Subject: Geared motor for our washdown belt conveyors

Hello,

We build belt conveyors for food and drink plants and need a right-angle geared motor with a hollow output shaft. The units we buy now have fans and pockets that hold dirt, and hygiene inspectors object to both. We would take 5,000 a year and are aiming at a works cost of about 450 euros.

The conveyor runs sixteen hours a day in halls at up to 30 °C. The motor is to be 0.37 kW, on three-phase 400 V, 50 Hz, without a fan. We need at least 80 Nm continuously, at 34 to 43 rpm. Loaded starts and jams reach 200 Nm. The hollow shaft must also take a radial pull of 5,600 N at its end. The unit is foamed with caustic cleaner and jet-washed every night, so it must meet IP69K and drain.

It slides onto our 30 mm drive shafts, which have an 8 mm key and an M10 thread in the end. They suit a hollow shaft 120 mm long. A torque arm bolts to either side, on a round face 110 mm across with M8 holes on a 94 mm circle. You may choose where on the circle the holes lie. Our brackets put the output axis 100 mm above the unit's underside.

Please stay within 520 mm length, 150 mm width along the output axis and 265 mm height. No more than 80 mm may lie ahead of the output axis, where a belt guard passes. The limit on mass is 27 kg, since two people fit it by hand.

A fitter must be able to exchange the unit without undoing the supply wires. Our cables enter through M25 and M16 glands, and the cabinet has a relay for motor thermistors.

Kind regards,
Conveyor engineering

**Design reasoning**

**What 0.37 kW has to deliver**

Even at 34 rpm, the slowest allowed, 80 Nm is 285 W at the shaft, so the gears may lose no more than 23 per cent. A worm set of about 41:1 would be the cheapest right-angle drive, but it returns roughly 70 per cent. It would need some 410 W, so it is out. I take helical and bevel gears at about 96 per cent.

A four-pole motor turns at about 1,400 rpm and gives 370 / 146.6 = 2.52 Nm. With a ratio of 36.3 the output turns at 38.6 rpm and gives 2.52 × 36.3 × 0.96 = 88 Nm. The 200 Nm peak is 2.3 times that, so the motor must be ordered with that much starting and pull-out torque.

**Three stages round a thick hollow shaft**

Two stages would be simpler, at about 6:1 each. The bevel wheel would then have 66 teeth of module 2, a radius of 66 mm. A final pair of 14 and 84 teeth in module 1.5 has centres of 75 mm. The bevel wheel would come within 9 mm of the output axis, where the hollow shaft already needs 22.5 mm. So there are three stages: 22:62 helical, 11:31 spiral bevel and 14:64 helical. The final centres are 59.8 mm and the bevel wheel's tip radius is 31.3 mm. That passes the 51 mm spacer on the hollow shaft with 3 mm to spare.

The countershaft sits low and slightly behind the output, and the first stage lifts the drive 46.3 mm to the motor axis. Inside the housing, the output wheel reaches furthest forward, 50 mm ahead of the axis. The housing can end at 56 mm, and the plugs in its cover end at 68 mm.

At 200 Nm the final mesh carries 200 / 0.0491 = 4,070 N. Over a 24 mm face and module 1.5, with a form factor of 2.5, that is about 280 MPa at the tooth root. The bevel mesh carries 43.8 / 0.0265 = 1,650 N, or about 310 MPa on its 9.5 mm face, where the module is 1.4 mm. Case-hardened 16MnCr5 endures about 430 MPa at the root. The three wheels are drop-forged and the pinions and shafts turned from bar. The helical teeth are hobbed and not ground after hardening. The bevel teeth are ball-milled, so they are stubbed to let the cutter reach the root.

**Bearings, and an oil level below the output**

The pull acts 60 mm from the middle of the hollow shaft, and the bearing centres lie at 34.5 mm each side. The near bearing takes 5,600 × 94.5 / 69 = 7.7 kN. The mesh adds up to 2.9 kN at the 200 Nm peak, counting the tilt from its side thrust. A 6009 has a static rating of about 15 kN, so it holds.

Oil stands at the cover plugs, 49 mm above the base. The output bearings begin at 62.5 mm, above it, so they are sealed and greased for life. Outside each one run two FKM lip seals on hardened tracks. The hollow shaft is 420 stainless, since either end may stand in the wash.

The countershaft and bevel pinion run in taper roller bearings, set by shims and a ground spacer. The pinion's bearings sit in a bridge that runs from wall to wall inside the housing.

**A housing that can be cast, filled and washed**

Stainless castings would answer the caustic best, but 450 euros does not carry them. I take grey iron with baked epoxy instead. It is sand-cast, so 5,000 a year needs patterns and no dies. Aluminium would save several kilograms that the 27 kg limit does not ask for, and its bearing seats would open as it warms.

A housing split through its axes would be easy to assemble, but it puts a long joint across the bearing bores. I keep it in one piece with an opening 46 by 121 mm at the front, through which the 100 mm output wheel passes edgewise. The bridge runs from wall to wall so that the single core can be drawn from its box sideways.

The eight M8 holes in each side ring lie at uneven angles and keep clear of the countershaft bore. Spare holes are capped. A moulded PP-GF30 guard closes the unused end of the hollow shaft and fits either side.

**A motor without a fan**

A standard motor on a coupling adapter would add about 80 mm and miss the length limit. I flange the motor straight on and carry the first pinion on the rotor shaft. The wound stator and cage rotor are bought as a set, which saves us a winding shop.

The frame is an aluminium extrusion with one 106 mm bore, which holds the stator and centres both end shields. In iron the frame alone would add about 2.7 kg and use up nearly all the slack in mass. The drive shield is iron, because it locates the rotor's bearing next to the winding. The rear shield is gravity die-cast aluminium, and its bearing floats against a wave washer. Four long screws enter blind holes in the drive shield, so they open no way for water.

**A terminal box that lifts off with its wires**

The supply ends on a socket insert fixed in the box. Its pins sit in a neck on the motor. With the lid off, four screws free the box, and it lifts away with the cable still connected. Two unlike guide posts, 17 mm long, enter before the 10.5 mm earth pins, and these before the 8 mm mains pins. A brass comb joins three terminals in star for 400 V.

Six winding leads and two thermistor leads rise through a window behind the stator core. They have a loop of slack, so that the pin insert can be lifted out and crimped. Neck, box and lid are die-cast aluminium. Their joints close metal to metal on O-rings, with the faces left bare to bond the parts to earth.

**Assembly and service**

The bevel pinion shaft goes in from the front. Its first wheel, 70.4 mm across, enters through the 80 mm motor register, and its end screw is tightened through a small hole that is then plugged. The bevel wheel and then the output wheel are held inside while their shafts are pressed through from the side. Bearings, shims, circlips and seals follow from both sides, then the cover. The motor, closed but still without its terminal box, is pushed on. The teeth of the first pair are pointed where they meet, so they find their gaps. Four nuts hold the motor. Neck, box and lid follow, and about half a litre of food-grade oil goes in.

On the conveyor, an M10 screw, its washer resting on a circlip, draws the driven shaft home.

**Check against the brief**

- Speed: met, 38.6 rpm. Continuous torque: 88 Nm from 0.37 kW, if the estimated 96 per cent holds. 80 Nm needs 87 per cent, so seal and oil drag must be worked out.
- 200 Nm peak: met by calculation for the output bearings. For the teeth, shock, uneven contact and flank pressure are still to be calculated. The hardest-pressed key, under the bevel wheel, sees 43.8 / 0.009 = 4,870 N on 8 × 2.5 mm, or about 240 MPa, and bright C45 yields above 400 MPa. The motor's starting and pull-out torques are to be tested.
- 5,600 N pull: met statically. Life is the weak spot. With this pull and full torque always acting together in the worst direction, the near bearing sees 8.9 kN. A dynamic rating of about 21 kN then gives (21 / 8.9)³ = 13.1 million turns, or some 5,700 hours. That is about a year at sixteen hours a day. Drives that pull this hard all day will need new bearings early. The buyer has yet to state the usual pull and the life wanted; a longer life takes roller bearings.
- Continuous duty at 30 °C without a fan: to be tested. At 70 per cent motor efficiency about 160 W is lost, more than the frame's own skin can shed. Much of it must pass through the drive shield into the gear housing. That path must be worked out before release, and may call for a more efficient motor or a larger frame. The thermistors guard the winding.
- IP69K: to be tested. Draining: not yet met. The lid screws' sockets face up and hold water, so they need caps, as do the M8 holes under the feet. Where paint chips, iron rusts and caustic eats the aluminium frame, rear shield and terminal box. That stays open until the coating is proved on the buyer's cleaner, or these parts become stainless.
- Length 456 mm, width 134 mm with the guard, height 238 mm, 68 mm ahead of the axis: all met.
- Mass: met, 24 kg.
- Shaft, torque-arm face, axis height and cable entries: met. The arm goes on the side where the shaft enters, since the guard takes four of the eight holes on the other.
- Supply and thermistor relay: met. The 230/400 V winding is joined in star, and its three thermistors lead to terminals in the box.
- Exchange without undoing wires: met.
- 5,000 a year: casting, forging and hobbing suit it. Ball-milling 210,000 bevel gaps a year may not, and needs its machine time reckoned.
- 450 euros: not costed yet, and due before release. Painted sand-cast iron, the extruded frame and the bought motor set serve it.
- Tooth noise: the brief sets no limit. Unground helical teeth and a milled bevel pair may be louder than ground and lapped ones.

design.py (build123d, millimetres) builds the pieces and their assembly, and ends with product, the parts list, where each made piece names the folder of its shop programs. Its other words: bodies: what moves as one, the first standing still; joins: how the copies of a body hold; joints: a tree, each at 0 in the pose drawn; couples: gears, screws, belts and cables; cables: drawn only; order: each copy with the way it comes from, and how far; show: about six seconds of the product at work; stands: false if it is held, hung or bolted down; mounted: what a wall, door or bench holds; hosted: borne by the machine named in part_of; part_of: the larger machine; yearly: how many are made in a year; spec: the ratings, loads, sizes and flows of such a product; drives: what moves each axis; tools: tool points with their payload; tolerances: datums, sizes and fits that matter, by piece. Part 1 of 3:

FILE: design.py
"""Washdown helical-bevel gearmotor: 200 Nm three-stage unit with a hollow shaft, fanless 0.37 kW motor, plug-in terminal box."""

import functools
import math

from build123d import *


# The origin lies on the base under the output axis; x runs to the motor and y along the hollow shaft.
# Sizes that end in _X, _Y or _Z are places in that frame; a pair is from and to.

# Gear train, 36.3 : 1
PRESSURE_ANGLE = 20
INPUT_MODULE, INPUT_TEETH, INPUT_HELIX, INPUT_BACKLASH = 1, (22, 62), 25, 0.05
POINT_DEPTH, POINT_SLOPE = 1.7, 20  # of the vee notches that point the input pair's teeth where they slide into mesh
BEVEL_MODULE, BEVEL_TEETH, BEVEL_SPIRAL, BEVEL_BACKLASH = 2, (11, 31), 35, 0.1
BEVEL_FACE, BEVEL_SHIFT = 9.5, 0.35
BEVEL_ADDENDUM, BEVEL_DEDENDUMS = 0.8, (1, 0.95)  # stub teeth, whose roots a ball mill reaches
BEVEL_CROWN = 0.015  # the pinion's flanks fall back by this at toe and heel
FINAL_MODULE, FINAL_TEETH, FINAL_HELIX, FINAL_BACKLASH, FINAL_SHIFT = 1.5, (14, 64), 12, 0.06, 0.4
INPUT_CENTRES = INPUT_MODULE * sum(INPUT_TEETH) / 2 / math.cos(math.radians(INPUT_HELIX))
FINAL_CENTRES = FINAL_MODULE * sum(FINAL_TEETH) / 2 / math.cos(math.radians(FINAL_HELIX))
BEVEL_CONE = BEVEL_MODULE * math.hypot(*BEVEL_TEETH) / 2  # from the apex to the heel
RATIO = math.prod(wheel / pinion for pinion, wheel in (INPUT_TEETH, BEVEL_TEETH, FINAL_TEETH))

# Axes
OUTPUT_Z = 100
MOTOR_Z = 91.5
COUNTER_Z = MOTOR_Z - INPUT_CENTRES
COUNTER_X = math.sqrt(FINAL_CENTRES**2 - (OUTPUT_Z - COUNTER_Z) ** 2)

# Fits, as differences of diameter
PRESS, BEARING_FIT, SLIP = 0.04, 0.01, 0.02
STATOR_FIT = 0.15  # shrunk in; half of it is left when the aluminium frame is at 90 C
LEAD_IN = 0.5
PITCH = {3: 0.5, 4: 0.7, 5: 0.8, 6: 1, 8: 1.25, 10: 1.5}
CLEARANCE = {3: 3.4, 4: 4.5, 5: 5.5, 6: 6.6, 8: 9, 10: 11}

# Standard parts
OUTPUT_BEARING = (45, 75, 16)  # 6009: bore, outside, width
MOTOR_BEARING = (17, 40, 12)  # 6203
PINION_BEARING = (17, 40, 13.25, 12, 11)  # 30203: bore, outside, width in all, of the cone, of the cup
COUNTER_BEARING = (15, 35, 11.75, 11, 10)  # 30202
BORE_CLIPS = {30: (1.2, 31.4, 1.3, 4.8, 3, 2), 35: (1.5, 37, 1.6, 5.4, 3.4, 2.5), 40: (1.75, 42.5, 1.85, 5.8, 3.9, 2.5),
              75: (2.5, 78, 2.65, 7.8, 6.6, 3)}  # DIN 472: thickness, groove, its width, lug, back, plier hole
SHAFT_CLIPS = {12: (1, 11.5, 1.1, 3.3, 1.8, 1.7), 17: (1, 16.2, 1.1, 3.8, 2.3, 1.7)}  # DIN 471, likewise
PINION_KEY, FIRST_KEY = (4, 4, 14, 2.5, 1.8), (5, 5, 12, 3, 2.3)  # DIN 6885 A: width, height, length, depth in shaft, in hub
BEVEL_KEY, OUTPUT_KEY = (6, 6, 14, 3.5, 2.8), (8, 7, 25, 4, 3.3)
SHIM, OUTPUT_SEAL_W, MOTOR_SEAL, CAP_W = 0.5, 6, (17, 30, 7), 7
OIL_PLUG, OIL_PITCH, OIL_HEAD, OIL_RING = 10, 1, (3, 5), (10.2, 14, 1)  # DIN 908 M10 x 1, its head's height and socket, on a DIN 7603 ring
GASKET_SHEET, SQUEEZE = 0.5, 0.2
GASKET = GASKET_SHEET * (1 - SQUEEZE)  # as clamped
CORD, CORD_GROOVE = 2, (2.7, 1.5)  # an O-ring in a face that is screwed down metal to metal; its groove's width and depth
SHIM_BORES = {35: 25, 40: 28, 75: 60}  # DIN 988, by the outside
LOCK_WASHER = (4.1, 7.6, 0.9)  # DIN 127 B for M4: bore, outside, thickness pressed flat

# Housing
STOCK, DRAFT, WALL, BLEND = 2.5, 1.5, 6, 3
FRONT_X, REAR_X, FLANGE_X, FLANGE_CONE = -56, 137, (125, 139), (104, 33)
FRONT_TOP_Z, TOP_Z, TOP_X, SHELF_Z, SHELF_X = 146, 159.5, (-42, 58), 126.5, 92
SIDE_Y, BASE_Y, FLARE_Z, TOP_Y, SHOULDER_Z = 45, 50, 50, 38, 140
FLANGE_D, SPIGOT_D, STUD_CIRCLE, STUD, STUD_L, STUD_DEPTH = 120, 80, 102, 6, 25, 8  # spigot and studs
SPIGOT_DEPTH, STUD_THREAD, FOOT_THREAD, OIL_THREAD = 9, 10.2, (10, 12), (14, 24)  # a pair: tapped and drilled depth
ACCESS_PLUG, ACCESS_PLUG_L = 8, 8  # DIN 906 M8 x 1; a straight hexagon key reaches the pinion shaft's screw through its hole
WHEEL_WAY = (104, 31)  # x and radius at which the cored way for the first wheel ends
STUD_BOSS_D, STUD_BOSS_X = 13, 123  # keeps the two lower studs' holes out of the oil
RING_D, RING_Y, RING_CIRCLE, RING_SCREW, RING_DEPTH = 110, 58, 94, 8, 12  # B14 face of the hollow-shaft unit
RING_ANGLES = (65, 115, 145, 195, 238, 268, 324, 348)
CAP_BOSS_D, SEAL_RECESS = 45, 0.3
SPINE_Y, SPINE_Z, EYE_X, EYE_Z, EYE_D, SADDLE = 6, 163, 87, 147, 14, (110, 146)
RIBS, RIB_Z, RIB_PITCH, RIB_X, RIB_HIGH = 3, 57, 21, (36, 127), 3.5
PORTS, PORT_BOSS_DS, SPOT_D = ((47, 47, 146), (5, 48, 18), (120, 48, 16)), (24, 19, 21), 16  # x, seat's y, z
FOOT_XS, FOOT_W, FOOT_H, FOOT_Y, FOOT_SCREW, FOOT_SCREW_Y = (-36, 68), 28, 15, 56, 8, 48.5  # the pads' tapped holes
ROOM_X, OPENING_Y, OPENING_Z = (-48, 131), 23, (17, 138)
OUTPUT_BOSS_D, OUTPUT_BOSS_Y, COUNTER_BOSS_D, COUNTER_BOSS_Y = 87, 27, 47, 34
PINION_BOSS_H, PINION_BOSS_X = 51, (59, 90)  # a bridge from wall to wall, so that the core draws from its box along y

# Cover
COVER_Y, COVER_Z, COVER_T, COVER_SEAT, COVER_EDGE = 42, (4, 144), 8, 5.5, 5.5
COVER_SCREW, COVER_SCREW_L, COVER_SCREW_Y, COVER_SCREW_ZS, COVER_DEPTH = 6, 16, 30, (14, 75, 134), 12
COVER_PORT_Y, COVER_PORT_Z, COVER_PORT_SEAT, COVER_SPOT_D = 14, 49, 7, 20
COVER_RIBS, COVER_RIB_Z, COVER_RIB_PITCH, COVER_RIB_HIGH, COVER_RIB_R = 6, 30, 18.5, 1.2, 25

# Hollow shaft: 30 H7 with a DIN 6885 keyway, for the shaft of the driven machine
HOLLOW_Y, HOLLOW_BORE, HOLLOW_KEYWAY, HOLLOW_CLIP_Y = 60, 30, (8, 33.3), 45
HOLLOW_RELIEF_D, HOLLOW_RELIEF_Y = 30.4, (-32, 20)  # under the wheel, whose press fit closes the bore by 0.02
SEAL_TRACK_D, SEAL_TRACK_Y = 44.9, 43.5  # 45 h11, so that the bearings pass over the tracks without touching
OUTPUT_SEAT, OUTPUT_COLLAR, OUTPUT_BEARING_Y = 46, 52, 26.5
OUTPUT_HUB_D, OUTPUT_HUB_Y, OUTPUT_TEETH_Y, OUTPUT_RIM_D, OUTPUT_WEB = 62, (-21, 7), (-19, 5), 86, 14
OUTPUT_CLIP_Y = OUTPUT_BEARING_Y + OUTPUT_BEARING[2] + SHIM
OUTPUT_SPACER_D, RETAINER_T, RETAINER_SCREW = 51, 6, 10
GUARD_D, GUARD_T, GUARD_CUP_D, GUARD_H, GUARD_WALL, GUARD_LUG_D = 82.6, 3, 79, 16, 3, 15
GUARD_RING, GUARD_GROOVE, GUARD_SLEEVE = (76, CORD), (2.6, 1.5), (8.4, 10)
GUARD_ANGLES = tuple(RING_ANGLES[k] for k in (0, 2, 5, 7))  # their own mirror image, so that the guard fits either ring
# Countershaft
COUNTER_TEETH_Y, COUNTER_NECK, BEVEL_SEAT, COUNTER_BEARING_Y, COUNTER_END_Y = (-21, 7.5), 18.5, 18, 33.5, 45
BEVEL_HUB_D, BEVEL_HUB_Y, BEVEL_BACK_Y, COUNTER_SPACER_D = 30, 25, 18, 22
COUNTER_CLIP_Y = COUNTER_BEARING_Y + COUNTER_BEARING[2] + SHIM

# Bevel pinion shaft
FRONT_CONE_X, REAR_CONE_X, PINION_END_X, PINION_SPACER_D = 57, 92, 106, 22
PINION_SHOULDER_D = 22  # the front cone's abutment, clear of the 30203's rounded corner
FIRST_SEAT, FIRST_WHEEL_X, FIRST_HUB_D, FIRST_HUB, FIRST_RIM_D, FIRST_WEB = 16, (93, 107), 28, 1, 58, 8
END_SCREW, END_SCREW_L, END_THREAD, END_WASHER_D, END_WASHER_T = 6, 16, 12, 24, 5
PINION_CLIP_XS = (FRONT_CONE_X + PINION_BEARING[2] + SHIM, REAR_CONE_X - PINION_BEARING[2] - BORE_CLIPS[40][0])
PINION_GROOVE_XS = (PINION_CLIP_XS[0] + BORE_CLIPS[40][0] - BORE_CLIPS[40][2], PINION_CLIP_XS[1])

# Motor outside
SHIELD_FLANGE_X, SHIELD_NECK_D, SHIELD_EDGE, SHIELD_FILLET, PLATE_X = (FLANGE_X[1], 148), 80, 1.5, 3, 167
FRAME_X, REAR_END_X = (180, 372), 386
MOTOR_W, MOTOR_H, MOTOR_CORNER, MOTOR_BULGE_D, MOTOR_BLEND = 108, 103, 10, 118, 25
DECK_W, DECK_H, DECK_LEDGE = 64, 59.5, 2.5
GROOVES, GROOVE_PITCH, GROOVE_DEPTH = 22, 4, 0.8
NAMEPLATE, NAMEPLATE_X = (28, 50, 0.5), 222

# Motor inside
STATOR_D, STATOR_BORE, AIR_GAP, CORE_X = 106, 66, 0.3, (215, 305)
STATOR_SLOTS, STATOR_SLOT, SLOT_MOUTH = 36, ((35.4, 1.6), (42.7, 2.3)), 2.2  # a slot's two round ends: place and radius
ROTOR_SLOTS, ROTOR_SLOT = 28, ((21, 1), (30, 1.9))
END_TURNS_D, END_TURNS_L, END_RING_D, END_RING_T = (69, 92), 24, (37, 64.4), 7
CORE_L = CORE_X[1] - CORE_X[0]
ROTOR_START_X, PINION_X, PINION_SEAT, FLINGER_X, FLINGER_D, FLINGER_L = 89, (92, 108), 12, 116, 34, 9
ROTOR_BODY, ROTOR_SEAT, ROTOR_COLLAR, FRONT_BEARING_X, REAR_BEARING_X = 21, 22, 25, 140, 367
HUB_D, HUB_X, SPIGOT_L, SHIELD_ROOM_D, SHIELD_ROOM_X, SHIELD_DISH_D = 50, 127, 7, 66, 158, 96
SPIGOT_RING, SPIGOT_GROOVE_D, SPIGOT_CHAMFER = (76, CORD), 76.8, 1
LIP_L, LIP_PLAY, LIP_RING, LIP_GROOVE_D, LIP_GROOVE_W, LIP_GROOVE_AT = 7, SLIP, (102, CORD), 102.8, 2.7, 3
REAR_WALL, DIE_STOCK, WAVE_WASHER = 3.5, 1.2, (39.6, 33.2, 0.5, 1.9)
REAR_SEAT_X = REAR_BEARING_X + MOTOR_BEARING[2] + WAVE_WASHER[3] + SHIM
SEAL_SHOULDER_D, SEAL_SHOULDER_X = 27, HUB_X + LEAD_IN + MOTOR_SEAL[2]
TIE, TIE_L, TIE_AT, TIE_HOLE, TIE_THREAD, TIE_SEAT_X = 5, 208, (43.5, 41), 6.5, (8.3, 9.6), 381
WINDOW, WINDOW_CORNER, WINDOW_DEPTH, FRAME_CHAMFER = (50, 24), 6, 15, 1

# Terminal box
BOX_X, BOX_WALL, BOX_DRAFT = 333, 3, 1.5
NECK, NECK_FOOT, NECK_CORNERS, NECK_ARCH = (78, 72, 15), (74, 62), (8, 6.5), (40, 9)  # corners at the top and at the foot; the side arches' width and height
BOX_W, BOX_H, BOX_CORNER = 93, 38.5, 6
LID_W, LID_TOP_W, LID_H, LID_CROWN, LID_WALL, LID_SEAT = 97, 90, 28, 7, 2.5, 24
LID_BAND_Y, LID_BAND, LID_RIB_YS, LID_SCREW, LID_SCREW_AT, LID_SCREW_L, LID_DEPTH = (-15, 30), 1.5, (-22, -29), 5, 39.5, 30, 11
PAD_Y, PAD_T, PAD_H = (-6, 35), 2, 32.5
ENTRY, ENTRY_Y, ENTRY_H, ENTRY_PITCH = 25, 15, 17, 1.5  # EN 60423 cable entry
SENSOR_ENTRY, VENT, REAR_PORT_Y = 16, 12, 14
BOX_RECESS, LID_SKIRT, PILOT_PLAY = 1.5, 3, 0.3  # the box sits over the neck, and the lid over the box
NECK_ROOM, BOX_ROOM, ROOM_CORNER, LID_RING_AT = (33.7, 28.5), (43, 43), 2.5, 2.3  # half sizes; the O-ring's middle from the room's edge
NECK_LUG, BOX_LUG, LID_LUG = 4, 7, 8  # radii round the corner screws
NECK_RING, BOX_RING, RING_CORNER = (68, 56.5), (72.5, 65), 6  # the O-rings' middle lines under and on the neck
LUG_HOLLOW = (8, 22)  # cored under each lug of the box: diameter, and the height that it reaches
NECK_Z = MOTOR_Z + DECK_H
BOX_Z = NECK_Z + NECK[2]
LID_Z = BOX_Z + BOX_H - LID_SKIRT

# Plug connector
BOX_SCREW, NECK_SCREW_AT, BOX_SCREW_AT, EARTH_AT, BOX_EARTH_AT = 4, (21.5, 22.5), (31, 25.5), (-11, 20), (-14, -30)
DECK_THREAD, NECK_THREAD, EARTH_THREAD, BOX_THREAD = (7.7, 8.8), (8.1, 9.2), (10.3, 11.5), (8.5, 10)
EARTH_BAY, EARTH_BAY_Y = (32, 18), 16.5  # in the neck's floor, so that the earth terminal lies on the frame
EARTH_SEAT, EARTH_SKIM = (22, 10), 0.3  # both earth seats are milled bright and kept free of paint
INSERT_BODY, INSERT_TAIL, INSERT_FLANGE, INSERT_SEAT, INSERT_SCREW, INSERT_SCREW_X = (52, 28), (48, 22), (65, 28, 2.5), 6, 3, 29.5
POLE_PITCH, POLE_ROWS, POLE_D, PIN_L, EARTH_PIN_L, SOCKET_H, TERMINAL_DEPTH = 10, 12, 2.5, 8, 10.5, 14, 6.5
GUIDE_X, GUIDE_DS, GUIDE_L = 15, (5, 4), 17  # two unlike, pointed posts align and code the inserts before any contact touches
BARRIER_T, BARRIER_H = 2, 10  # round each terminal: over 5.5 of clearance and 8 of creepage, to IEC 60664-1 for 400 V
CLAMP_W, CLAMP_T, LINK_W, LINK_BAR, LINK_T, LINK_HOLE = 6, 0.8, 6, 4, 0.8, 3.2
LEAD_D, THERMISTOR, THERMISTOR_R, EARTH_BOSS = 1.6, (3, 9), 40, 14
LOOP_X, LOOP_Z, LOOP_R, LOOP_YS, SENSOR_LOOP_Y = 359, 134.5, 5.5, (8, 4, 6), 10  # the bends of the leads' slack behind the winding

UP, DOWN = (Align.CENTER, Align.CENTER, Align.MIN), (Align.CENTER, Align.CENTER, Align.MAX)
SIDES = (-1, 1)


def tan(degrees):
    return math.tan(math.radians(degrees))


def polar(radius, degrees):
    return radius * math.cos(math.radians(degrees)), radius * math.sin(math.radians(degrees))


def corners(x, y):
    return [(-x, -y), (x, -y), (x, y), (-x, y)]


def along_x(x, y, z, way=1, turn=0):
    """A place whose own z runs along x, or against it; its own y points up."""
    return Plane((x, y, z), (0, way, 0), (way, 0, 0)).location * Rot(0, 0, turn)


def along_y(x, y, z, way=1, turn=0):
    """A place whose own z runs along y, or against it; its own x points to the motor."""
    return Plane((x, y, z), (1, 0, 0), (0, way, 0)).location * Rot(0, 0, turn)


def outline(points, plane=Plane.XY):
    """A polygon; a third number rounds that corner."""
    with BuildSketch() as sketch:
        Polygon(*[p[:2] for p in points], align=None)
        for x, y, radius in (p for p in points if len(p) == 3):
            fillet(sketch.vertices().sort_by_distance((x, y, 0))[0], radius)
    return plane * sketch.sketch


def turned(points):
    """The body of revolution about z of a half section given as radius and height."""
    with BuildPart() as body:
        revolve(outline(points, Plane.XZ), Axis.Z)
    return body.part


def ring(bore, outside, high, edge=0):
    with BuildPart() as body:
        Cylinder(outside / 2, high, align=UP)
        Cylinder(bore / 2, high, align=UP, mode=Mode.SUBTRACT)
        if edge:
            chamfer(body.edges().filter_by(GeomType.CIRCLE), edge)
    return body.part


def tapped(size, depth, drilled=None, pitch=None):
    """The room of a blind tapped hole under z = 0: the thread, the tap drill's run-on and its point."""
    pitch = pitch or PITCH[size]
    core, drilled = (size - pitch) / 2, drilled or depth + 2 * pitch
    return turned([(0, 0), (size / 2, 0), (size / 2, -depth), (core, -depth), (core, -drilled), (0, -drilled - core * tan(20))])


def drafted(points, half, draft=DRAFT):
    """A side view, given at the parting y = 0, drawn out to both sides with draft."""
    with BuildPart() as body:
        extrude(outline(points, Plane.XZ), half, taper=draft)
        mirror(about=Plane.XZ)
    return body.part


def mirrored(half):
    """A whole outline from its right half."""
    return half + [(-p[0], *p[1:]) for p in reversed(half)]


# ---------------------------------------------------------------- gear housing

RING_HOLES = [(x, OUTPUT_Z + z) for x, z in (polar(RING_CIRCLE / 2, angle) for angle in RING_ANGLES)]
STUDS = [polar(STUD_CIRCLE / 2, 45 + 90 * k) for k in range(4)]
COVER_SCREWS = [(side * COVER_SCREW_Y, z) for z in COVER_SCREW_ZS for side in SIDES]
FEET = [(x, side * FOOT_SCREW_Y) for x in FOOT_XS for side in SIDES]
COVER_PORTS = [(side * COVER_PORT_Y, COVER_PORT_Z) for side in SIDES]


def boss_pair(x, z, flank):
    """A round boss on each side of the housing; its flank is given as radius and y."""
    return [along_y(x, 0, z, side) * turned([(0, flank[0][1]), *flank, (0, flank[-1][1])]) for side in SIDES]


def side_waves():
    """The soft ribs on both side walls, from the ring to the motor flange."""
    low, steps = RIB_Z - RIB_PITCH / 2, 8 * RIBS
    rises = [(1 - math.cos(2 * math.pi * k / 8)) / 2 for k in range(steps + 1)]
    wave = [(SIDE_Y + (0.3 + (RIB_HIGH - 0.3) * rise if 0 < k < steps else -0.3), low + RIB_PITCH * k / 8) for k, rise in enumerate(rises)]
    with BuildPart() as waves:
        with BuildSketch(Plane.YZ.offset(RIB_X[0])):
            with BuildLine():
                Spline(wave)
                Polyline(wave[-1], (0, wave[-1][1]), (0, low), wave[0])
            make_face()
        extrude(amount=RIB_X[1] - RIB_X[0])
        extrude(outline([(0, 0), (RIB_X[1], 0), (RIB_X[1], SIDE_Y - 1), (RIB_X[1] - 16, SIDE_Y + RIB_HIGH + 1, 20), (0, SIDE_Y + RIB_HIGH + 1)]), TOP_Z, mode=Mode.INTERSECT)
        mirror(about=Plane.XZ)
    return waves.part


def foot_pad(x):
    return drafted([(x + u, *rest) for u, *rest in mirrored([(FOOT_W / 2, 0.5 - STOCK, 4), (FOOT_W / 2 - 3, FOOT_H + 1, 8)])], FOOT_Y, 1.2)


def soft_sided(block, radius):
    sides = block.faces().sort_by(Axis.Y)
    return block.fillet(radius, sides[0].edges() + sides[-1].edges())


@functools.cache
def housing_skin():
    """The outside as cast, with stock on the faces that are machined."""
    front, base, ring_y = FRONT_X - STOCK, -STOCK, RING_Y + STOCK
    side_view = [(front, base, 6), (REAR_X + 1, base, 14), (REAR_X + 1, SHELF_Z, 8), (SHELF_X, SHELF_Z, 12),
                 (TOP_X[1], TOP_Z, 16), (TOP_X[0], TOP_Z, 8), (front, FRONT_TOP_Z - STOCK, 8)]
    end_view = mirrored([(BASE_Y + 1, base - 5), (SIDE_Y, FLARE_Z, 80), (SIDE_Y, SHOULDER_Z, 30), (TOP_Y - 2, TOP_Z + 4)])
    spine = [(FRONT_X + 3, FRONT_TOP_Z - 6), (FLANGE_X[0] + 5, SHELF_Z - 6), (FLANGE_X[0] + 5, MOTOR_Z + FLANGE_D / 2 - 0.5), (*SADDLE, 10),
             (EYE_X + 9, SPINE_Z, 14), (TOP_X[0] - 1, SPINE_Z, 8), (FRONT_X + 3, FRONT_TOP_Z + 6)]
    with BuildPart() as skin:
        add(drafted(side_view, BASE_Y + 5))
        extrude(outline(end_view, Plane.YZ), 200, both=True, mode=Mode.INTERSECT)
        faces = {face: set(face.edges()) for face in skin.faces()}
        fillet([edge for edge in skin.edges() if abs(edge.center().Y) > TOP_Y - 5 and is_corner(edge, faces)], 3)
        flange = along_x(0, 0, MOTOR_Z) * turned([(0, FLANGE_CONE[0]), (FLANGE_CONE[1], FLANGE_CONE[0]), (FLANGE_D / 2, FLANGE_X[0], 2), (FLANGE_D / 2, PLATE_X), (0, PLATE_X)])
        bosses = [([flange & drafted([(0, 0), (FLANGE_X[1] + STOCK + 1, 0), (FLANGE_X[1] + STOCK + 1, 200), (0, 200)], FLANGE_D / 2 + 5)], BLEND),
                  (boss_pair(0, OUTPUT_Z, [(RING_D / 2 + 0.8, 30), (RING_D / 2, ring_y)]), BLEND + 1),
                  *[(boss_pair(x, z, [(d / 2 + 0.8, 20), (d / 2, y + 1.5, 1.2)]), BLEND) for (x, y, z), d in zip(PORTS, PORT_BOSS_DS)],
                  (boss_pair(COUNTER_X, COUNTER_Z, [(CAP_BOSS_D / 2 + 3, 40), (CAP_BOSS_D / 2 - 0.5, ring_y)]), BLEND + 1),
                  *[([soft_sided(foot_pad(x), 2.5)], BLEND - 1) for x in FOOT_XS]]
        for solids, blend in bosses:
            before = skin.part
            add(solids)
            fillet(new_edges(before, *solids, combined=skin.part), blend)
        add(side_waves())
        add(soft_sided(drafted(spine, SPINE_Y, 3), 2))
        with Locations(along_y(EYE_X, 0, EYE_Z)):
            add(turned([(0, -SPINE_Y - 1), (EYE_D / 2 + 1, -SPINE_Y - 1), (EYE_D / 2, 0), (EYE_D / 2 + 1, SPINE_Y + 1), (0, SPINE_Y + 1)]), mode=Mode.SUBTRACT)
    return skin.part


def is_corner(edge, faces):
    """Whether two faces meet at an angle along this edge."""
    normals = [face.normal_at(edge.position_at(0.5)) for face in faces if edge in faces[face]]
    return len(normals) == 2 and normals[0].get_angle(normals[1]) > 20


@functools.cache
def housing_core():
    """The oil room with its bosses, and the cored bores and openings."""
    ceiling = TOP_Z - WALL + 0.5
    side_view = [(ROOM_X[0], WALL, 6), (ROOM_X[1], WALL, 8), (ROOM_X[1], SHELF_Z - WALL, 3), (SHELF_X - 2.5, SHELF_Z - WALL, 18),
                 (TOP_X[1] - 2.5, ceiling, 10), (TOP_X[0] + 2.5, ceiling, 4), (ROOM_X[0], FRONT_TOP_Z - 1, 4)]
    end_view = mirrored([(SIDE_Y - WALL + 2, WALL - 0.5, 8), (SIDE_Y - WALL, FLARE_Z, 80), (SIDE_Y - WALL, SHOULDER_Z - 1, 24), (TOP_Y - 5.5, ceiling + 0.5, 4)])
    with BuildPart() as core:
        add(drafted(side_view, BASE_Y, 0.5))
        extrude(outline(end_view, Plane.YZ), 200, both=True, mode=Mode.INTERSECT)
        for side in SIDES:
            for x, z, d, y in ((0, OUTPUT_Z, OUTPUT_BOSS_D, OUTPUT_BOSS_Y), (COUNTER_X, COUNTER_Z, COUNTER_BOSS_D, COUNTER_BOSS_Y)):
                with Locations(along_y(x, 0, z, side)):
                    add(turned([(0, y), (d / 2, y, 2), (d / 2 + 2, SIDE_Y), (0, SIDE_Y)]), mode=Mode.SUBTRACT)
            for z in COVER_SCREW_ZS:
                with BuildSketch(Plane.YZ.offset(ROOM_X[0] - 1)):
                    with Locations((side * (COVER_SCREW_Y + 10), z)):
                        SlotCenterToCenter(20, 2 * (COVER_SCREW_Y - OPENING_Y) - 1)
                extrude(amount=11, mode=Mode.SUBTRACT)
        with BuildSketch(Plane.YZ.offset(STUD_BOSS_X)):
            with Locations(*[(y + math.copysign(10, y), MOTOR_Z + z) for y, z in STUDS if z < 0]):
                SlotCenterToCenter(20, STUD_BOSS_D)
        extrude(amount=REAR_X - STUD_BOSS_X, mode=Mode.SUBTRACT)
        with BuildPart(mode=Mode.SUBTRACT) as bridge:
            with BuildSketch(Plane.XZ):
                with Locations((sum(PINION_BOSS_X) / 2, COUNTER_Z)):
                    RectangleRounded(PINION_BOSS_X[1] - PINION_BOSS_X[0], PINION_BOSS_H, BLEND)
            extrude(amount=SIDE_Y, both=True, taper=-1)
            with Locations(along_x(0, 0, COUNTER_Z)):
                Cylinder(PINION_BEARING[1] / 2 - STOCK, REAR_X, align=UP, mode=Mode.SUBTRACT)
        with BuildSketch(Plane.YZ.offset(ROOM_X[0] + 3)):
            with Locations((0, sum(OPENING_Z) / 2)):
                RectangleRounded(2 * OPENING_Y, OPENING_Z[1] - OPENING_Z[0], 5)
        extrude(amount=-40)
        with Locations(along_x(0, 0, MOTOR_Z)):
            opening = SPIGOT_D / 2 - STOCK
            add(turned([(0, WHEEL_WAY[0]), (WHEEL_WAY[1], WHEEL_WAY[0]), (opening, FLANGE_X[0] - 5), (opening, PLATE_X), (0, PLATE_X)]))
        for x, z, d in ((0, OUTPUT_Z, OUTPUT_BEARING[1]), (COUNTER_X, COUNTER_Z, COUNTER_BEARING[1])):
            with Locations(along_y(x, 0, z)):
                add(turned([(0, -RING_Y - 25), (d / 2 - STOCK - 2, -RING_Y - 25), (d / 2 - STOCK + 0.5, 0), (d / 2 - STOCK - 2, RING_Y + 25), (0, RING_Y + 25)]))
    return core.part


def bore_groove(d, clip_at):
    """The groove of a bore circlip whose near face lies at `clip_at`; the clip bears on the groove's far flank."""
    thick, groove, wide, *_ = BORE_CLIPS[d]
    flank = clip_at + thick
    return [(d / 2, flank - wide), (groove / 2, flank - wide), (groove / 2, flank), (d / 2, flank)]


def bearing_bore(d, clip_at):
    """Half of a bore through the housing, from its middle out, with a circlip groove and a lead-in."""
    return turned([(0, 0), (d / 2, 0), *bore_groove(d, clip_at), (d / 2, RING_Y - LEAD_IN), (d / 2 + LEAD_IN, RING_Y), (0, RING_Y)])


def make_housing():
    _, groove, wide, *_ = BORE_CLIPS[PINION_BEARING[1]]
    with BuildPart() as housing:
        add(housing_skin())
        add(housing_core(), mode=Mode.SUBTRACT)
        with Locations(((FRONT_X + FLANGE_X[1]) / 2, 0, 0)):
            Box(FLANGE_X[1] - FRONT_X, 2 * FLANGE_D, 200, align=UP, mode=Mode.INTERSECT)
        for side in SIDES:
            with Locations(along_y(0, side * RING_Y, OUTPUT_Z, side)):
                Cylinder(RING_D, 10, align=UP, mode=Mode.SUBTRACT)
            for x, z, d, clip_y in ((0, OUTPUT_Z, OUTPUT_BEARING[1], OUTPUT_CLIP_Y), (COUNTER_X, COUNTER_Z, COUNTER_BEARING[1], COUNTER_CLIP_Y)):
                with Locations(along_y(x, 0, z, side)):
                    add(bearing_bore(d, clip_y), mode=Mode.SUBTRACT)
            with Locations(*[along_y(x, side * RING_Y, z, side) for x, z in RING_HOLES]):
                add(tapped(RING_SCREW, RING_DEPTH), mode=Mode.SUBTRACT)
            with Locations(*[along_y(x, side * y, z, side) for x, y, z in PORTS]):
                Cylinder(SPOT_D / 2, 5, align=UP, mode=Mode.SUBTRACT)
                add(tapped(OIL_PLUG, *OIL_THREAD, OIL_PITCH), mode=Mode.SUBTRACT)
        with Locations(*[along_x(FRONT_X, y, z, -1) for y, z in COVER_SCREWS]):
            add(tapped(COVER_SCREW, COVER_DEPTH), mode=Mode.SUBTRACT)
        with Locations(along_x(PINION_BOSS_X[0] - 1, 0, COUNTER_Z)):
            Cylinder(PINION_BEARING[1] / 2, PINION_BOSS_X[1] - PINION_BOSS_X[0] + 2, align=UP, mode=Mode.SUBTRACT)
        with Locations(*[along_x(x, 0, COUNTER_Z) for x in PINION_GROOVE_XS]):
            Cylinder(groove / 2, wide, align=UP, mode=Mode.SUBTRACT)
        with Locations(along_x(FLANGE_X[1], 0, MOTOR_Z)):
            add(turned([(0, -SPIGOT_DEPTH), (SPIGOT_D / 2, -SPIGOT_DEPTH), (SPIGOT_D / 2, -SPIGOT_CHAMFER), (SPIGOT_D / 2 + SPIGOT_CHAMFER, 0), (0, 0)]), mode=Mode.SUBTRACT)
            with Locations(*STUDS):
                add(tapped(STUD, STUD_THREAD), mode=Mode.SUBTRACT)
        with Locations(along_x(FLANGE_X[1], 0, COUNTER_Z)):
            Cylinder(ACCESS_PLUG / 2, FLANGE_X[1] - ROOM_X[1] + 1, align=DOWN, mode=Mode.SUBTRACT)
        with Locations(*[Pos(x, y, 0) * Rot(180, 0, 0) for x, y in FEET]):
            add(tapped(FOOT_SCREW, *FOOT_THREAD), mode=Mode.SUBTRACT)
    return housing.part


def cover_outline(inset=0):
    with BuildSketch() as sketch:
        with Locations((0, sum(COVER_Z) / 2)):
            RectangleRounded(2 * (COVER_Y - inset), COVER_Z[1] - COVER_Z[0] - 2 * inset, 9 - inset)
    return sketch.sketch


@functools.cache
def cover_skin():
    """The cover as cast, without its stock: its joint face on z = 0, its own y up."""
    with BuildPart() as cover:
        extrude(cover_outline(), COVER_T, taper=2)
        fillet(cover.faces().sort_by(Axis.Z)[-1].edges(), COVER_EDGE)
        with BuildPart() as ribs:
            middle = COVER_RIB_Z + COVER_RIB_PITCH * (COVER_RIBS - 1) / 2
            with Locations((0, middle, COVER_T + COVER_RIB_HIGH - COVER_RIB_R)), GridLocations(0, COVER_RIB_PITCH, 1, COVER_RIBS):
                Cylinder(COVER_RIB_R, 2 * COVER_Y, rotation=(0, 90, 0))
            with BuildSketch(Plane.XY.offset(COVER_T - 1)):
                with Locations((0, middle)):
                    Rectangle(2 * (COVER_Y - COVER_EDGE), COVER_RIBS * COVER_RIB_PITCH + 6)
            extrude(amount=4, taper=60, mode=Mode.INTERSECT)
    return cover.part


def make_cover():
    with BuildPart() as cover:
        add(cover_skin())
        with Locations(*[(x, y, COVER_SEAT) for x, y in COVER_SCREWS]):
            Cylinder(COVER_SPOT_D / 2, COVER_T, align=UP, mode=Mode.SUBTRACT)
            Cylinder(CLEARANCE[COVER_SCREW] / 2, 2 * COVER_T, mode=Mode.SUBTRACT)
        with Locations(*[(x, y, COVER_PORT_SEAT) for x, y in COVER_PORTS]):
            Cylinder(COVER_SPOT_D / 2, COVER_T, align=UP, mode=Mode.SUBTRACT)
            Cylinder(OIL_PLUG / 2, 2 * COVER_T, mode=Mode.SUBTRACT)
    return cover.part


def make_cover_gasket():
    with BuildPart() as gasket:
        with BuildSketch():
            add(cover_outline(0.3))
            with Locations((0, sum(OPENING_Z) / 2)):
                RectangleRounded(2 * OPENING_Y, OPENING_Z[1] - OPENING_Z[0], 5, mode=Mode.SUBTRACT)
            with Locations(*COVER_SCREWS):
                Circle(CLEARANCE[COVER_SCREW] / 2, mode=Mode.SUBTRACT)
        extrude(amount=GASKET_SHEET)
    return gasket.part


GUARD_SCREWS = [polar(RING_CIRCLE / 2, -angle) for angle in GUARD_ANGLES]


@functools.cache
def make_shaft_guard():
    """Seals the unused end of the hollow shaft, and leaves the caps round it open to the wash: its joint face on z = 0"""
    cup, middle, (wide, deep) = GUARD_CUP_D / 2, sum(GUARD_RING) / 2, GUARD_GROOVE
    with BuildPart() as guard:
        with BuildSketch() as flange:
            Circle(GUARD_D / 2)
            with Locations(*[Rot(0, 0, -angle) * Pos(RING_CIRCLE / 4, 0) for angle in GUARD_ANGLES]):
                SlotCenterToCenter(RING_CIRCLE / 2, GUARD_LUG_D)
            fillet([v for v in flange.vertices() if abs(math.hypot(v.X, v.Y) - GUARD_D / 2) < 0.01 and abs(v.Y) > 0.1], 1)
        extrude(amount=GUARD_T, taper=2)
        add(turned([(0, 0), (cup, 0), (cup - 0.6, GUARD_H, 5), (0, GUARD_H)]))
        add(turned([(0, 0), (cup - GUARD_WALL, 0), (cup - GUARD_WALL - 0.5, GUARD_H - GUARD_WALL, 2), (0, GUARD_H - GUARD_WALL)]), mode=Mode.SUBTRACT)
        add(turned([(middle - wide / 2, 0), (middle + wide / 2, 0), (middle + wide / 2 - 0.05, deep, 0.4), (middle - wide / 2 + 0.05, deep, 0.4)]), mode=Mode.SUBTRACT)
        with Locations(*GUARD_SCREWS):
            Cone(GUARD_SLEEVE[1] / 2 + 0.1, GUARD_SLEEVE[1] / 2 + 0.2, GUARD_T, align=UP, mode=Mode.SUBTRACT)
    return guard.part


# ---------------------------------------------------------------- gears and shafts

class Helical:
    """An involute helical gear whose teeth run over `span` along its own z; at the span's start a tooth stands on +x.

    The flanks are hobbed and hardened but not ground, for want of a gear grinder"""

    def __init__(self, module, teeth, helix, shift, backlash, span):
        self.module, self.teeth, self.helix, self.shift, self.backlash, self.span = module, teeth, helix, shift, backlash, span
        self.pitch_r = module * teeth / 2 / math.cos(math.radians(helix))
        self.tip_r, self.root_r = self.pitch_r + module * (1 + shift), self.pitch_r - module * (1.25 - shift)

    def twist(self, z):
        return math.degrees((z - self.span[0]) * tan(self.helix) / self.pitch_r)

    def half_tooth(self, radius):
        pressure = math.atan(tan(PRESSURE_ANGLE) / math.cos(math.radians(self.helix)))
        here = math.acos(min(1, self.pitch_r * math.cos(pressure) / radius))
        at_pitch = (math.pi / 2 + 2 * self.shift * tan(PRESSURE_ANGLE) - self.backlash / self.module) / self.teeth
        return math.degrees(at_pitch + math.tan(pressure) - pressure - math.tan(here) + here)

    def solid(self):
        radii = [self.root_r + (self.tip_r - self.root_r) * k / 6 for k in range(7)]
        step, edges = 360 / self.teeth, []
        for k in range(self.teeth):
            rising, falling = ([polar(r, k * step + side * self.half_tooth(r)) for r in radii] for side in SIDES)
            edges += [Edge.make_spline(rising), Edge.make_three_point_arc(rising[-1], polar(self.tip_r, k * step), falling[-1]), Edge.make_spline(falling[::-1]),
                      Edge.make_line(falling[0], polar(self.root_r, (k + 1) * step - self.half_tooth(self.root_r)))]
        start, end = self.span
        return Pos(0, 0, start) * Solid.extrude_linear_with_rotation(Face(Wire(edges)), (0, 0, 0), (0, 0, end - start), self.twist(end))

    def notch_path(self):
        """Radius and depth under the end face at which a 90 degree cutter's point starts and ends its way through a gap."""
        inner, run = self.pitch_r - self.module, 2 * self.module + 2 * POINT_DEPTH
        return (inner + run, POINT_DEPTH + run * tan(POINT_SLOPE)), (inner, POINT_DEPTH)

    def gap_angles(self, z):
        return [self.twist(z) + 360 * (k + 0.5) / self.teeth for k in range(self.teeth)]

    def notches(self, face):
        """A vee through each gap at this end face; between them each tooth ends in a ridge that falls back to its tip."""
        (outer, deep), (inner, shallow) = self.notch_path()
        point, high = Vector(inner, 0, -shallow), deep + 0.1
        with BuildPart() as notch:
            with Locations(point):
                Cone(0, high, high, align=UP)
            split(bisect_by=Plane(point, z_dir=(-1, 0, -tan(POINT_SLOPE))))
            way = Vector(outer, 0, -deep) - point
            extrude(notch.faces().filter_by(GeomType.PLANE).sort_by(Axis.Z)[0], way.length, way.normalized())
        return [Rot(0, 0, angle) * Pos(0, 0, face) * Rot(180 * (face == self.span[0]), 0, 0) * notch.part for angle in self.gap_angles(face)]


class SpiralBevel:
    """One gear of the bevel pair, its apex at its origin and its teeth toward +z; in the middle of the face a gap stands on +x."""

    def __init__(self, teeth, mate, shift, hand, dedendum, crown=0):
        self.teeth, self.shift, self.hand, self.crown = teeth, shift, hand, crown
        self.cone = math.atan2(teeth, mate)
        self.tip = self.cone + math.atan(BEVEL_MODULE * (BEVEL_ADDENDUM + shift) / BEVEL_CONE)
        self.root = self.cone - math.atan(BEVEL_MODULE * (dedendum - shift) / BEVEL_CONE)

    def at(self, distance, angle):
        """Radius and height on the back cone that lies at this distance from the apex, at this angle from the axis."""
        reach = distance / math.cos(angle - self.cone)
        return reach * math.sin(angle), reach * math.cos(angle)

    def level(self, share):
        """The angle from the axis at this share of the tooth's height."""
        return self.root + (self.tip - self.root) * share

    def involute(self, angle):
        base = math.asin(math.sin(self.cone) * math.cos(math.radians(PRESSURE_ANGLE)))
        angle = max(angle, base)
        return math.acos(min(1, math.cos(angle) / math.cos(base))) / math.sin(base) - math.acos(min(1, math.tan(base) / math.tan(angle)))

    def spiral(self, distance):
        return self.hand * tan(BEVEL_SPIRAL) * math.log(distance / (BEVEL_CONE - BEVEL_FACE / 2)) / math.sin(self.cone)

    def flank(self, distance, angle, side):
        """The direction from the apex to a point of a gap's flank."""
        half = (math.pi / 2 - 2 * self.shift * tan(PRESSURE_ANGLE) + BEVEL_BACKLASH / BEVEL_MODULE) / self.teeth + self.involute(angle) - self.involute(self.cone)
        eased = self.crown * (2 * (BEVEL_CONE - distance) / BEVEL_FACE - 1) ** 2 / (distance * math.sin(self.cone))
        turn = self.spiral(distance) + side * (half + eased)
        return Vector(math.sin(angle) * math.cos(turn), math.sin(angle) * math.sin(turn), math.cos(angle))

    def section(self, distance):
        """The gap's outline in the plane square to the pitch cone at this distance from the apex, without the ball mill's root fillets"""
        normal = Vector(*polar(math.sin(self.cone), math.degrees(self.spiral(distance))), math.cos(self.cone))

        def point(angle, side):
            reach = distance
            for _ in range(4):
                way = self.flank(reach, angle, side)
                reach = distance / way.dot(normal)
            return way * reach

        left, right = ([point(self.level(1.1 * k / 7), side) for k in range(8)] for side in SIDES)
        over = (left[-1] + right[-1]) * 0.5 + ((left[-1] + right[-1]) - (left[0] + right[0])) * 0.2
        return Wire([Edge.make_spline(left), Edge.make_three_point_arc(left[-1], over, right[-1]), Edge.make_spline(right[::-1]), Edge.make_line(right[0], left[0])])

    @functools.cache
    def gap(self):
        toe, heel = BEVEL_CONE - BEVEL_FACE - 1.5, BEVEL_CONE + 3.5
        return Solid.make_loft([self.section(toe + (heel - toe) * k / 5) for k in range(6)])


INPUT_PINION = Helical(INPUT_MODULE, INPUT_TEETH[0], INPUT_HELIX, 0, INPUT_BACKLASH, PINION_X)
FIRST_WHEEL = Helical(INPUT_MODULE, INPUT_TEETH[1], -INPUT_HELIX, 0, INPUT_BACKLASH, FIRST_WHEEL_X)
FINAL_PINION = Helical(FINAL_MODULE, FINAL_TEETH[0], -FINAL_HELIX, FINAL_SHIFT, FINAL_BACKLASH, COUNTER_TEETH_Y)
OUTPUT_WHEEL = Helical(FINAL_MODULE, FINAL_TEETH[1], FINAL_HELIX, -FINAL_SHIFT, FINAL_BACKLASH, OUTPUT_TEETH_Y)
BEVEL_PINION = SpiralBevel(*BEVEL_TEETH, BEVEL_SHIFT, 1, BEVEL_DEDENDUMS[0], BEVEL_CROWN)
BEVEL_WHEEL = SpiralBevel(*BEVEL_TEETH[::-1], -BEVEL_SHIFT, -1, BEVEL_DEDENDUMS[1])


def key_place(key, shaft_d, at):
    """The floor of a shaft's keyway, on its +x side."""
    return Plane((shaft_d / 2 - key[3], 0, at), (0, 0, 1), (1, 0, 0))


def key_seat(key, shaft_d, at):
    with BuildPart() as seat:
        with BuildSketch(key_place(key, shaft_d, at)):
            SlotOverall(key[2], key[0])
        extrude(amount=key[1])
    return seat.part


def keyed_bore(d, wide, reach, span):
    """A chamfered bore with its broached keyway on +x."""
    start, end = span
    with BuildPart() as bore:
        add(turned([(0, start), (d / 2 + LEAD_IN, start), (d / 2, start + LEAD_IN), (d / 2, end - LEAD_IN), (d / 2 + LEAD_IN, end), (0, end)]))
        with Locations((reach / 2, 0, start)):
            Box(reach, wide, end - start, align=UP)
    return bore.part


def dish(hub_d, rim_d, face, floor):
    """The forged recess between a wheel's hub and rim."""
    lean = abs(face - floor) * tan(10)
    return [(hub_d / 2, face), (hub_d / 2 + lean, floor, 3), (rim_d / 2 - lean, floor, 3), (rim_d / 2, face)]


def wheel_dishes(gear, hub_d, rim_d, web):
    middle = sum(gear.span) / 2
    return [dish(hub_d, rim_d, face, middle + side * web / 2) for face, side in zip(gear.span, SIDES)]


def make_input_pinion():
    """Its own z is the product's x."""
    with BuildPart() as pinion:
        add(INPUT_PINION.solid())
        add(INPUT_PINION.notches(PINION_X[0]), mode=Mode.SUBTRACT)
        add(keyed_bore(PINION_SEAT, PINION_KEY[0], PINION_SEAT / 2 + PINION_KEY[4], PINION_X), mode=Mode.SUBTRACT)
    return pinion.part


def make_first_wheel():
    """Its own z is the product's x."""
    start, end = FIRST_WHEEL_X
    with BuildPart() as wheel:
        add(FIRST_WHEEL.solid())
        add(FIRST_WHEEL.notches(end), mode=Mode.SUBTRACT)
        with Locations((0, 0, start - FIRST_HUB)):
            Cylinder(FIRST_HUB_D / 2 - 1, FIRST_HUB, align=UP)
        for recess in wheel_dishes(FIRST_WHEEL, FIRST_HUB_D, FIRST_RIM_D, FIRST_WEB):
            add(turned(recess), mode=Mode.SUBTRACT)
        add(keyed_bore(FIRST_SEAT, FIRST_KEY[0], FIRST_SEAT / 2 + FIRST_KEY[4], (start - FIRST_HUB, end)), mode=Mode.SUBTRACT)
    return wheel.part


def bevel_pinion_outline():
    """From the toe to the tapped end, measured from the apex."""
    gear, toe = BEVEL_PINION, BEVEL_CONE - BEVEL_FACE
    journal, seat = (PINION_BEARING[0] + BEARING_FIT) / 2, (FIRST_SEAT + PRESS / 2) / 2
    front, rear, end = (x - COUNTER_X for x in (FRONT_CONE_X, REAR_CONE_X - LEAD_IN, PINION_END_X))
    crown = gear.at(BEVEL_CONE, gear.tip)
    return [gear.at(toe, gear.tip), crown, (PINION_SHOULDER_D / 2, front), (journal, front), (journal, rear - LEAD_IN), (seat, rear),
            (seat, end - LEAD_IN), (seat - LEAD_IN, end)]


FIRST_KEY_X = FIRST_WHEEL_X[1] - 0.1 - FIRST_KEY[2] / 2  # the end washer shuts the key in
FIRST_KEYWAY = (*FIRST_KEY[:2], 2 * (PINION_END_X - FIRST_KEY_X) + FIRST_KEY[2], *FIRST_KEY[3:])  # about the shaft's end, where it runs out


@functools.cache
def make_bevel_pinion_shaft():
    """The spiral teeth are ball-milled, and polished in a tumbler once hard, for want of a bevel generator and lapper"""
    steps = bevel_pinion_outline()
    with BuildPart() as shaft:
        add(turned([(0, steps[0][1]), *steps, (0, steps[-1][1])]))
        with PolarLocations(0, BEVEL_PINION.teeth):
            add(BEVEL_PINION.gap(), mode=Mode.SUBTRACT)
        add(key_seat(FIRST_KEYWAY, FIRST_SEAT, steps[-1][1]), mode=Mode.SUBTRACT)
        with Locations((0, 0, steps[-1][1])):
            add(tapped(END_SCREW, END_THREAD), mode=Mode.SUBTRACT)
    return shaft.part


def bevel_wheel_outline():
    """From the hub's front face over the teeth to the hub's back, measured from the apex."""
    gear, toe, hub = BEVEL_WHEEL, BEVEL_CONE - BEVEL_FACE, BEVEL_HUB_D / 2
    inner, skirt = gear.at(toe, gear.root - 0.03), gear.at(BEVEL_CONE, gear.root - 0.03)
    return [(hub - 1, COUNTER_TEETH_Y[1]), (hub + 1, inner[1]), inner, gear.at(toe, gear.tip), gear.at(BEVEL_CONE, gear.tip), skirt,
            (skirt[0], BEVEL_BACK_Y), (hub, BEVEL_BACK_Y), (hub, BEVEL_HUB_Y)]


@functools.cache
def make_bevel_wheel():
    """The spiral teeth are ball-milled, and polished in a tumbler once hard, for want of a bevel generator and lapper"""
    span = COUNTER_TEETH_Y[1], BEVEL_HUB_Y
    with BuildPart() as wheel:
        add(turned([(0, span[0]), *bevel_wheel_outline(), (0, span[1])]))
        with PolarLocations(0, BEVEL_WHEEL.teeth):
            add(BEVEL_WHEEL.gap(), mode=Mode.SUBTRACT)
        add(keyed_bore(BEVEL_SEAT, BEVEL_KEY[0], BEVEL_SEAT / 2 + BEVEL_KEY[4], span), mode=Mode.SUBTRACT)
    return wheel.part


def countershaft_outline():
    journal, seat, neck = (COUNTER_BEARING[0] + BEARING_FIT) / 2, (BEVEL_SEAT + PRESS) / 2, COUNTER_NECK / 2
    (start, end), hub = COUNTER_TEETH_Y, BEVEL_HUB_Y - 0.2
    return [(journal - LEAD_IN, -COUNTER_END_Y), (journal, LEAD_IN - COUNTER_END_Y), (journal, -COUNTER_BEARING_Y), (neck, -COUNTER_BEARING_Y), (neck, start),
            (seat, end), (seat, hub - 0.3), (seat - 0.3, hub), (journal, hub), (journal, COUNTER_END_Y - LEAD_IN), (journal - LEAD_IN, COUNTER_END_Y)]


BEVEL_KEY_Y = (COUNTER_TEETH_Y[1] + BEVEL_HUB_Y) / 2


def make_countershaft():
    """Its own z is the product's y."""
    with BuildPart() as shaft:
        add(turned([(0, -COUNTER_END_Y), *countershaft_outline(), (0, COUNTER_END_Y)]))
        add(FINAL_PINION.solid())
        add(key_seat(BEVEL_KEY, BEVEL_SEAT, BEVEL_KEY_Y), mode=Mode.SUBTRACT)
    return shaft.part


def make_output_wheel():
    """Its own z is the product's y."""
    with BuildPart() as wheel:
        add(OUTPUT_WHEEL.solid())
        with Locations((0, 0, OUTPUT_HUB_Y[0])):
            Cylinder(OUTPUT_HUB_D / 2 - 1, OUTPUT_HUB_Y[1] - OUTPUT_HUB_Y[0], align=UP)
        for recess in wheel_dishes(OUTPUT_WHEEL, OUTPUT_HUB_D, OUTPUT_RIM_D, OUTPUT_WEB):
            add(turned(recess), mode=Mode.SUBTRACT)
        add(keyed_bore(OUTPUT_SEAT, OUTPUT_KEY[0], OUTPUT_SEAT / 2 + OUTPUT_KEY[4], OUTPUT_HUB_Y), mode=Mode.SUBTRACT)
    return wheel.part


def hollow_shaft_outline():
    journal, seat, collar = (OUTPUT_BEARING[0] + BEARING_FIT) / 2, (OUTPUT_SEAT + PRESS) / 2, OUTPUT_COLLAR / 2
    (start, end), track = OUTPUT_HUB_Y, SEAL_TRACK_D / 2
    nose = [(journal, SEAL_TRACK_Y - 1), (track, SEAL_TRACK_Y), (track, HOLLOW_Y - 1.5), (track - 0.7, HOLLOW_Y)]
    return [*[(r, -y) for r, y in nose[::-1]], (journal, -OUTPUT_BEARING_Y), (collar, -OUTPUT_BEARING_Y), (collar, start), (seat, start),
            (seat, end - 1), (journal, end - 0.2), *nose]


def hollow_relief():
    """The relief in the middle of the bore, with a ramp to each land."""
    (start, end), land, wide = HOLLOW_RELIEF_Y, HOLLOW_BORE / 2, HOLLOW_RELIEF_D / 2
    return [(land, start), (wide, start + 1), (wide, end - 1), (land, end)]


OUTPUT_KEY_Y = sum(OUTPUT_HUB_Y) / 2 - LEAD_IN

def make_hollow_shaft():
    """Its own z is the product's y. The wheel's key lies opposite the keyway of the bore."""
    _, groove, wide, *_ = BORE_CLIPS[HOLLOW_BORE]
    with BuildPart() as shaft:
        add(turned([(0, -HOLLOW_Y), *hollow_shaft_outline(), (0, HOLLOW_Y)]))
        with Locations(Rot(0, 0, 180)):
            add(keyed_bore(HOLLOW_BORE, HOLLOW_KEYWAY[0], HOLLOW_KEYWAY[1] - HOLLOW_BORE / 2, (-HOLLOW_Y, HOLLOW_Y)), mode=Mode.SUBTRACT)
        add(turned([(0, HOLLOW_RELIEF_Y[0]), *hollow_relief(), (0, HOLLOW_RELIEF_Y[1])]), mode=Mode.SUBTRACT)
        with Locations(*[(0, 0, side * (HOLLOW_CLIP_Y + wide / 2)) for side in SIDES]):
            Cylinder(groove / 2, wide, mode=Mode.SUBTRACT)
        add(key_seat(OUTPUT_KEY, OUTPUT_SEAT, OUTPUT_KEY_Y), mode=Mode.SUBTRACT)
    return shaft.part


OUTPUT_SPACER = (OUTPUT_BEARING[0] + 0.1, OUTPUT_SPACER_D, OUTPUT_BEARING_Y - OUTPUT_HUB_Y[1])  # bore, outside, length
COUNTER_SPACER = (COUNTER_BEARING[0] + 0.1, COUNTER_SPACER_D, COUNTER_BEARING_Y - BEVEL_HUB_Y)
PINION_SPACER = (PINION_BEARING[0] + 0.1, PINION_SPACER_D, REAR_CONE_X - FRONT_CONE_X - 2 * PINION_BEARING[3])
END_WASHER = (CLEARANCE[END_SCREW], END_WASHER_D, END_WASHER_T)
RETAINER = (CLEARANCE[RETAINER_SCREW], HOLLOW_BORE - 0.2, RETAINER_T)


def make_output_spacer():
    return ring(*OUTPUT_SPACER, 0.3)


def make_counter_spacer():
    return ring(*COUNTER_SPACER, 0.3)


def make_pinion_spacer():
    """Carries the end screw's 8 kN from cone to cone, past the rollers. It is ground in steps of 0.01 and picked for 0 to 0.02 of preload"""
    return ring(*PINION_SPACER, 0.3)


def make_end_washer():
    return ring(*END_WASHER, 0.3)


def make_retaining_washer():
    return ring(*RETAINER, 0.3)


# ---------------------------------------------------------------- motor

TIES = corners(*TIE_AT)
NECK_SCREWS, BOX_SCREWS, LID_SCREWS = corners(*NECK_SCREW_AT), corners(*BOX_SCREW_AT), corners(LID_SCREW_AT, LID_SCREW_AT)


def motor_outline():
    """A rounded square with bulging sides, about the motor's axis."""
    with BuildSketch() as sketch:
        RectangleRounded(MOTOR_W, MOTOR_H, MOTOR_CORNER)
        Circle(MOTOR_BULGE_D / 2)
        fillet([v for v in sketch.vertices() if abs(math.hypot(v.X, v.Y) - MOTOR_BULGE_D / 2) < 0.01 and min(abs(v.X), abs(v.Y)) > 1], MOTOR_BLEND)
    return sketch.sketch


@functools.cache
def frame_outline():
    """The extruded section's outside: the shields' outline with the deck on top and fine grooves along both sides."""
    plain = motor_outline().face()
    steps, wave = 4 * GROOVES, []
    for k in range(steps + 1):
        high = GROOVE_PITCH * (k / 4 - GROOVES / 2)
        deep = 0.1 + (GROOVE_DEPTH - 0.1) * (1 - math.cos(math.pi * k / 2)) / 2 if 0 < k < steps else -0.05
        wave.append(((plain & Edge.make_line((0, high), (MOTOR_W, high))).bounding_box().max.X - deep, high))
    with BuildSketch() as grooves:
        with BuildLine():
            for k in range(2, steps - 1, 2):
                ThreePointArc(*wave[k - 1:k + 2])
            Polyline(*wave[-2:], (MOTOR_W, wave[-1][1]), (MOTOR_W, wave[0][1]), *wave[:2])
        make_face()
        mirror(about=Plane.YZ)
    with BuildSketch() as sketch:
        add(plain)
        ledge = DECK_H - DECK_LEDGE
        add(outline(mirrored([(DECK_W / 2 + DECK_LEDGE + 3, MOTOR_H / 2 - 5), (DECK_W / 2 + DECK_LEDGE, ledge, 1.5), (DECK_W / 2 + 0.6, ledge, 0.8), (DECK_W / 2, DECK_H, 1.2)])))
        add(grooves.sketch, mode=Mode.SUBTRACT)
    return sketch.sketch


def make_frame():
    """Its own z is the motor's axis, from the front end; its own y points up."""
    long, bore = FRAME_X[1] - FRAME_X[0], STATOR_D / 2
    deck = Plane((0, DECK_H, BOX_X - FRAME_X[0]), (0, 0, 1), (0, 1, 0))
    with BuildPart() as frame:
        extrude(frame_outline(), long)
        add(turned([(0, 0), (bore + FRAME_CHAMFER, 0), (bore, FRAME_CHAMFER), (bore, long - FRAME_CHAMFER), (bore + FRAME_CHAMFER, long), (0, long)]), mode=Mode.SUBTRACT)
        with Locations(*TIES):
            Cylinder(TIE_HOLE / 2, long, align=UP, mode=Mode.SUBTRACT)
        with BuildSketch(deck):
            RectangleRounded(*WINDOW, WINDOW_CORNER)
        extrude(amount=-WINDOW_DEPTH, mode=Mode.SUBTRACT)
        with Locations(deck):
            with Locations(*NECK_SCREWS):
                add(tapped(BOX_SCREW, *NECK_THREAD), mode=Mode.SUBTRACT)
            with Locations(EARTH_AT):
                add(tapped(BOX_SCREW, *DECK_THREAD), mode=Mode.SUBTRACT)
        with BuildSketch(deck):
            with Locations((EARTH_AT[0] + (EARTH_SEAT[0] - EARTH_SEAT[1]) / 2, EARTH_AT[1])):
                SlotOverall(*EARTH_SEAT)
        extrude(amount=-EARTH_SKIM, mode=Mode.SUBTRACT)
    return frame.part


def lip(foot, way, d=STATOR_D - LIP_PLAY, groove_d=LIP_GROOVE_D, long=LIP_L):
    """The outline of a shield's spigot, from its foot to its tip, with the O-ring's groove."""
    r, middle = d / 2, LIP_GROOVE_AT
    steps = [(r, 0), (r, middle - LIP_GROOVE_W / 2), (groove_d / 2, middle - LIP_GROOVE_W / 2), (groove_d / 2, middle + LIP_GROOVE_W / 2),
             (r, middle + LIP_GROOVE_W / 2), (r, long - LEAD_IN), (r - LEAD_IN, long)]
    return [(radius, foot + way * z) for radius, z in steps]


def shield_bore():
    """The drive shield's bore from the gear side: seal seat, shoulder, bearing seat and circlip groove."""
    seal, shoulder, seat = MOTOR_SEAL[1] / 2, SEAL_SHOULDER_D / 2, MOTOR_BEARING[1] / 2
    return [(seal + LEAD_IN, HUB_X), (seal, HUB_X + LEAD_IN), (seal, SEAL_SHOULDER_X), (shoulder, SEAL_SHOULDER_X), (shoulder, FRONT_BEARING_X), (seat, FRONT_BEARING_X),
            *bore_groove(MOTOR_BEARING[1], FRONT_BEARING_X + MOTOR_BEARING[2]), (seat, SHIELD_ROOM_X - LEAD_IN), (seat + LEAD_IN, SHIELD_ROOM_X)]


def shield_nose():
    """The drive shield's outside on the gear side: hub, spigot and flange."""
    face = SHIELD_FLANGE_X[0]
    return [(HUB_D / 2 - LEAD_IN, HUB_X), (HUB_D / 2, HUB_X + LEAD_IN), (HUB_D / 2, face - SPIGOT_L), *lip(face, -1, SPIGOT_D - SLIP, SPIGOT_GROOVE_D, SPIGOT_L)[::-1],
            (FLANGE_D / 2 - LEAD_IN, face), (FLANGE_D / 2, face + LEAD_IN)]


def shield_room():
    """The drive shield's hollow toward the winding."""
    return [(SHIELD_ROOM_D / 2, SHIELD_ROOM_X, 3), (SHIELD_ROOM_D / 2 + 1, PLATE_X + 7, 3), (SHIELD_DISH_D / 2 - 0.5, PLATE_X + 7, 3), (SHIELD_DISH_D / 2, FRAME_X[0] + LIP_L)]
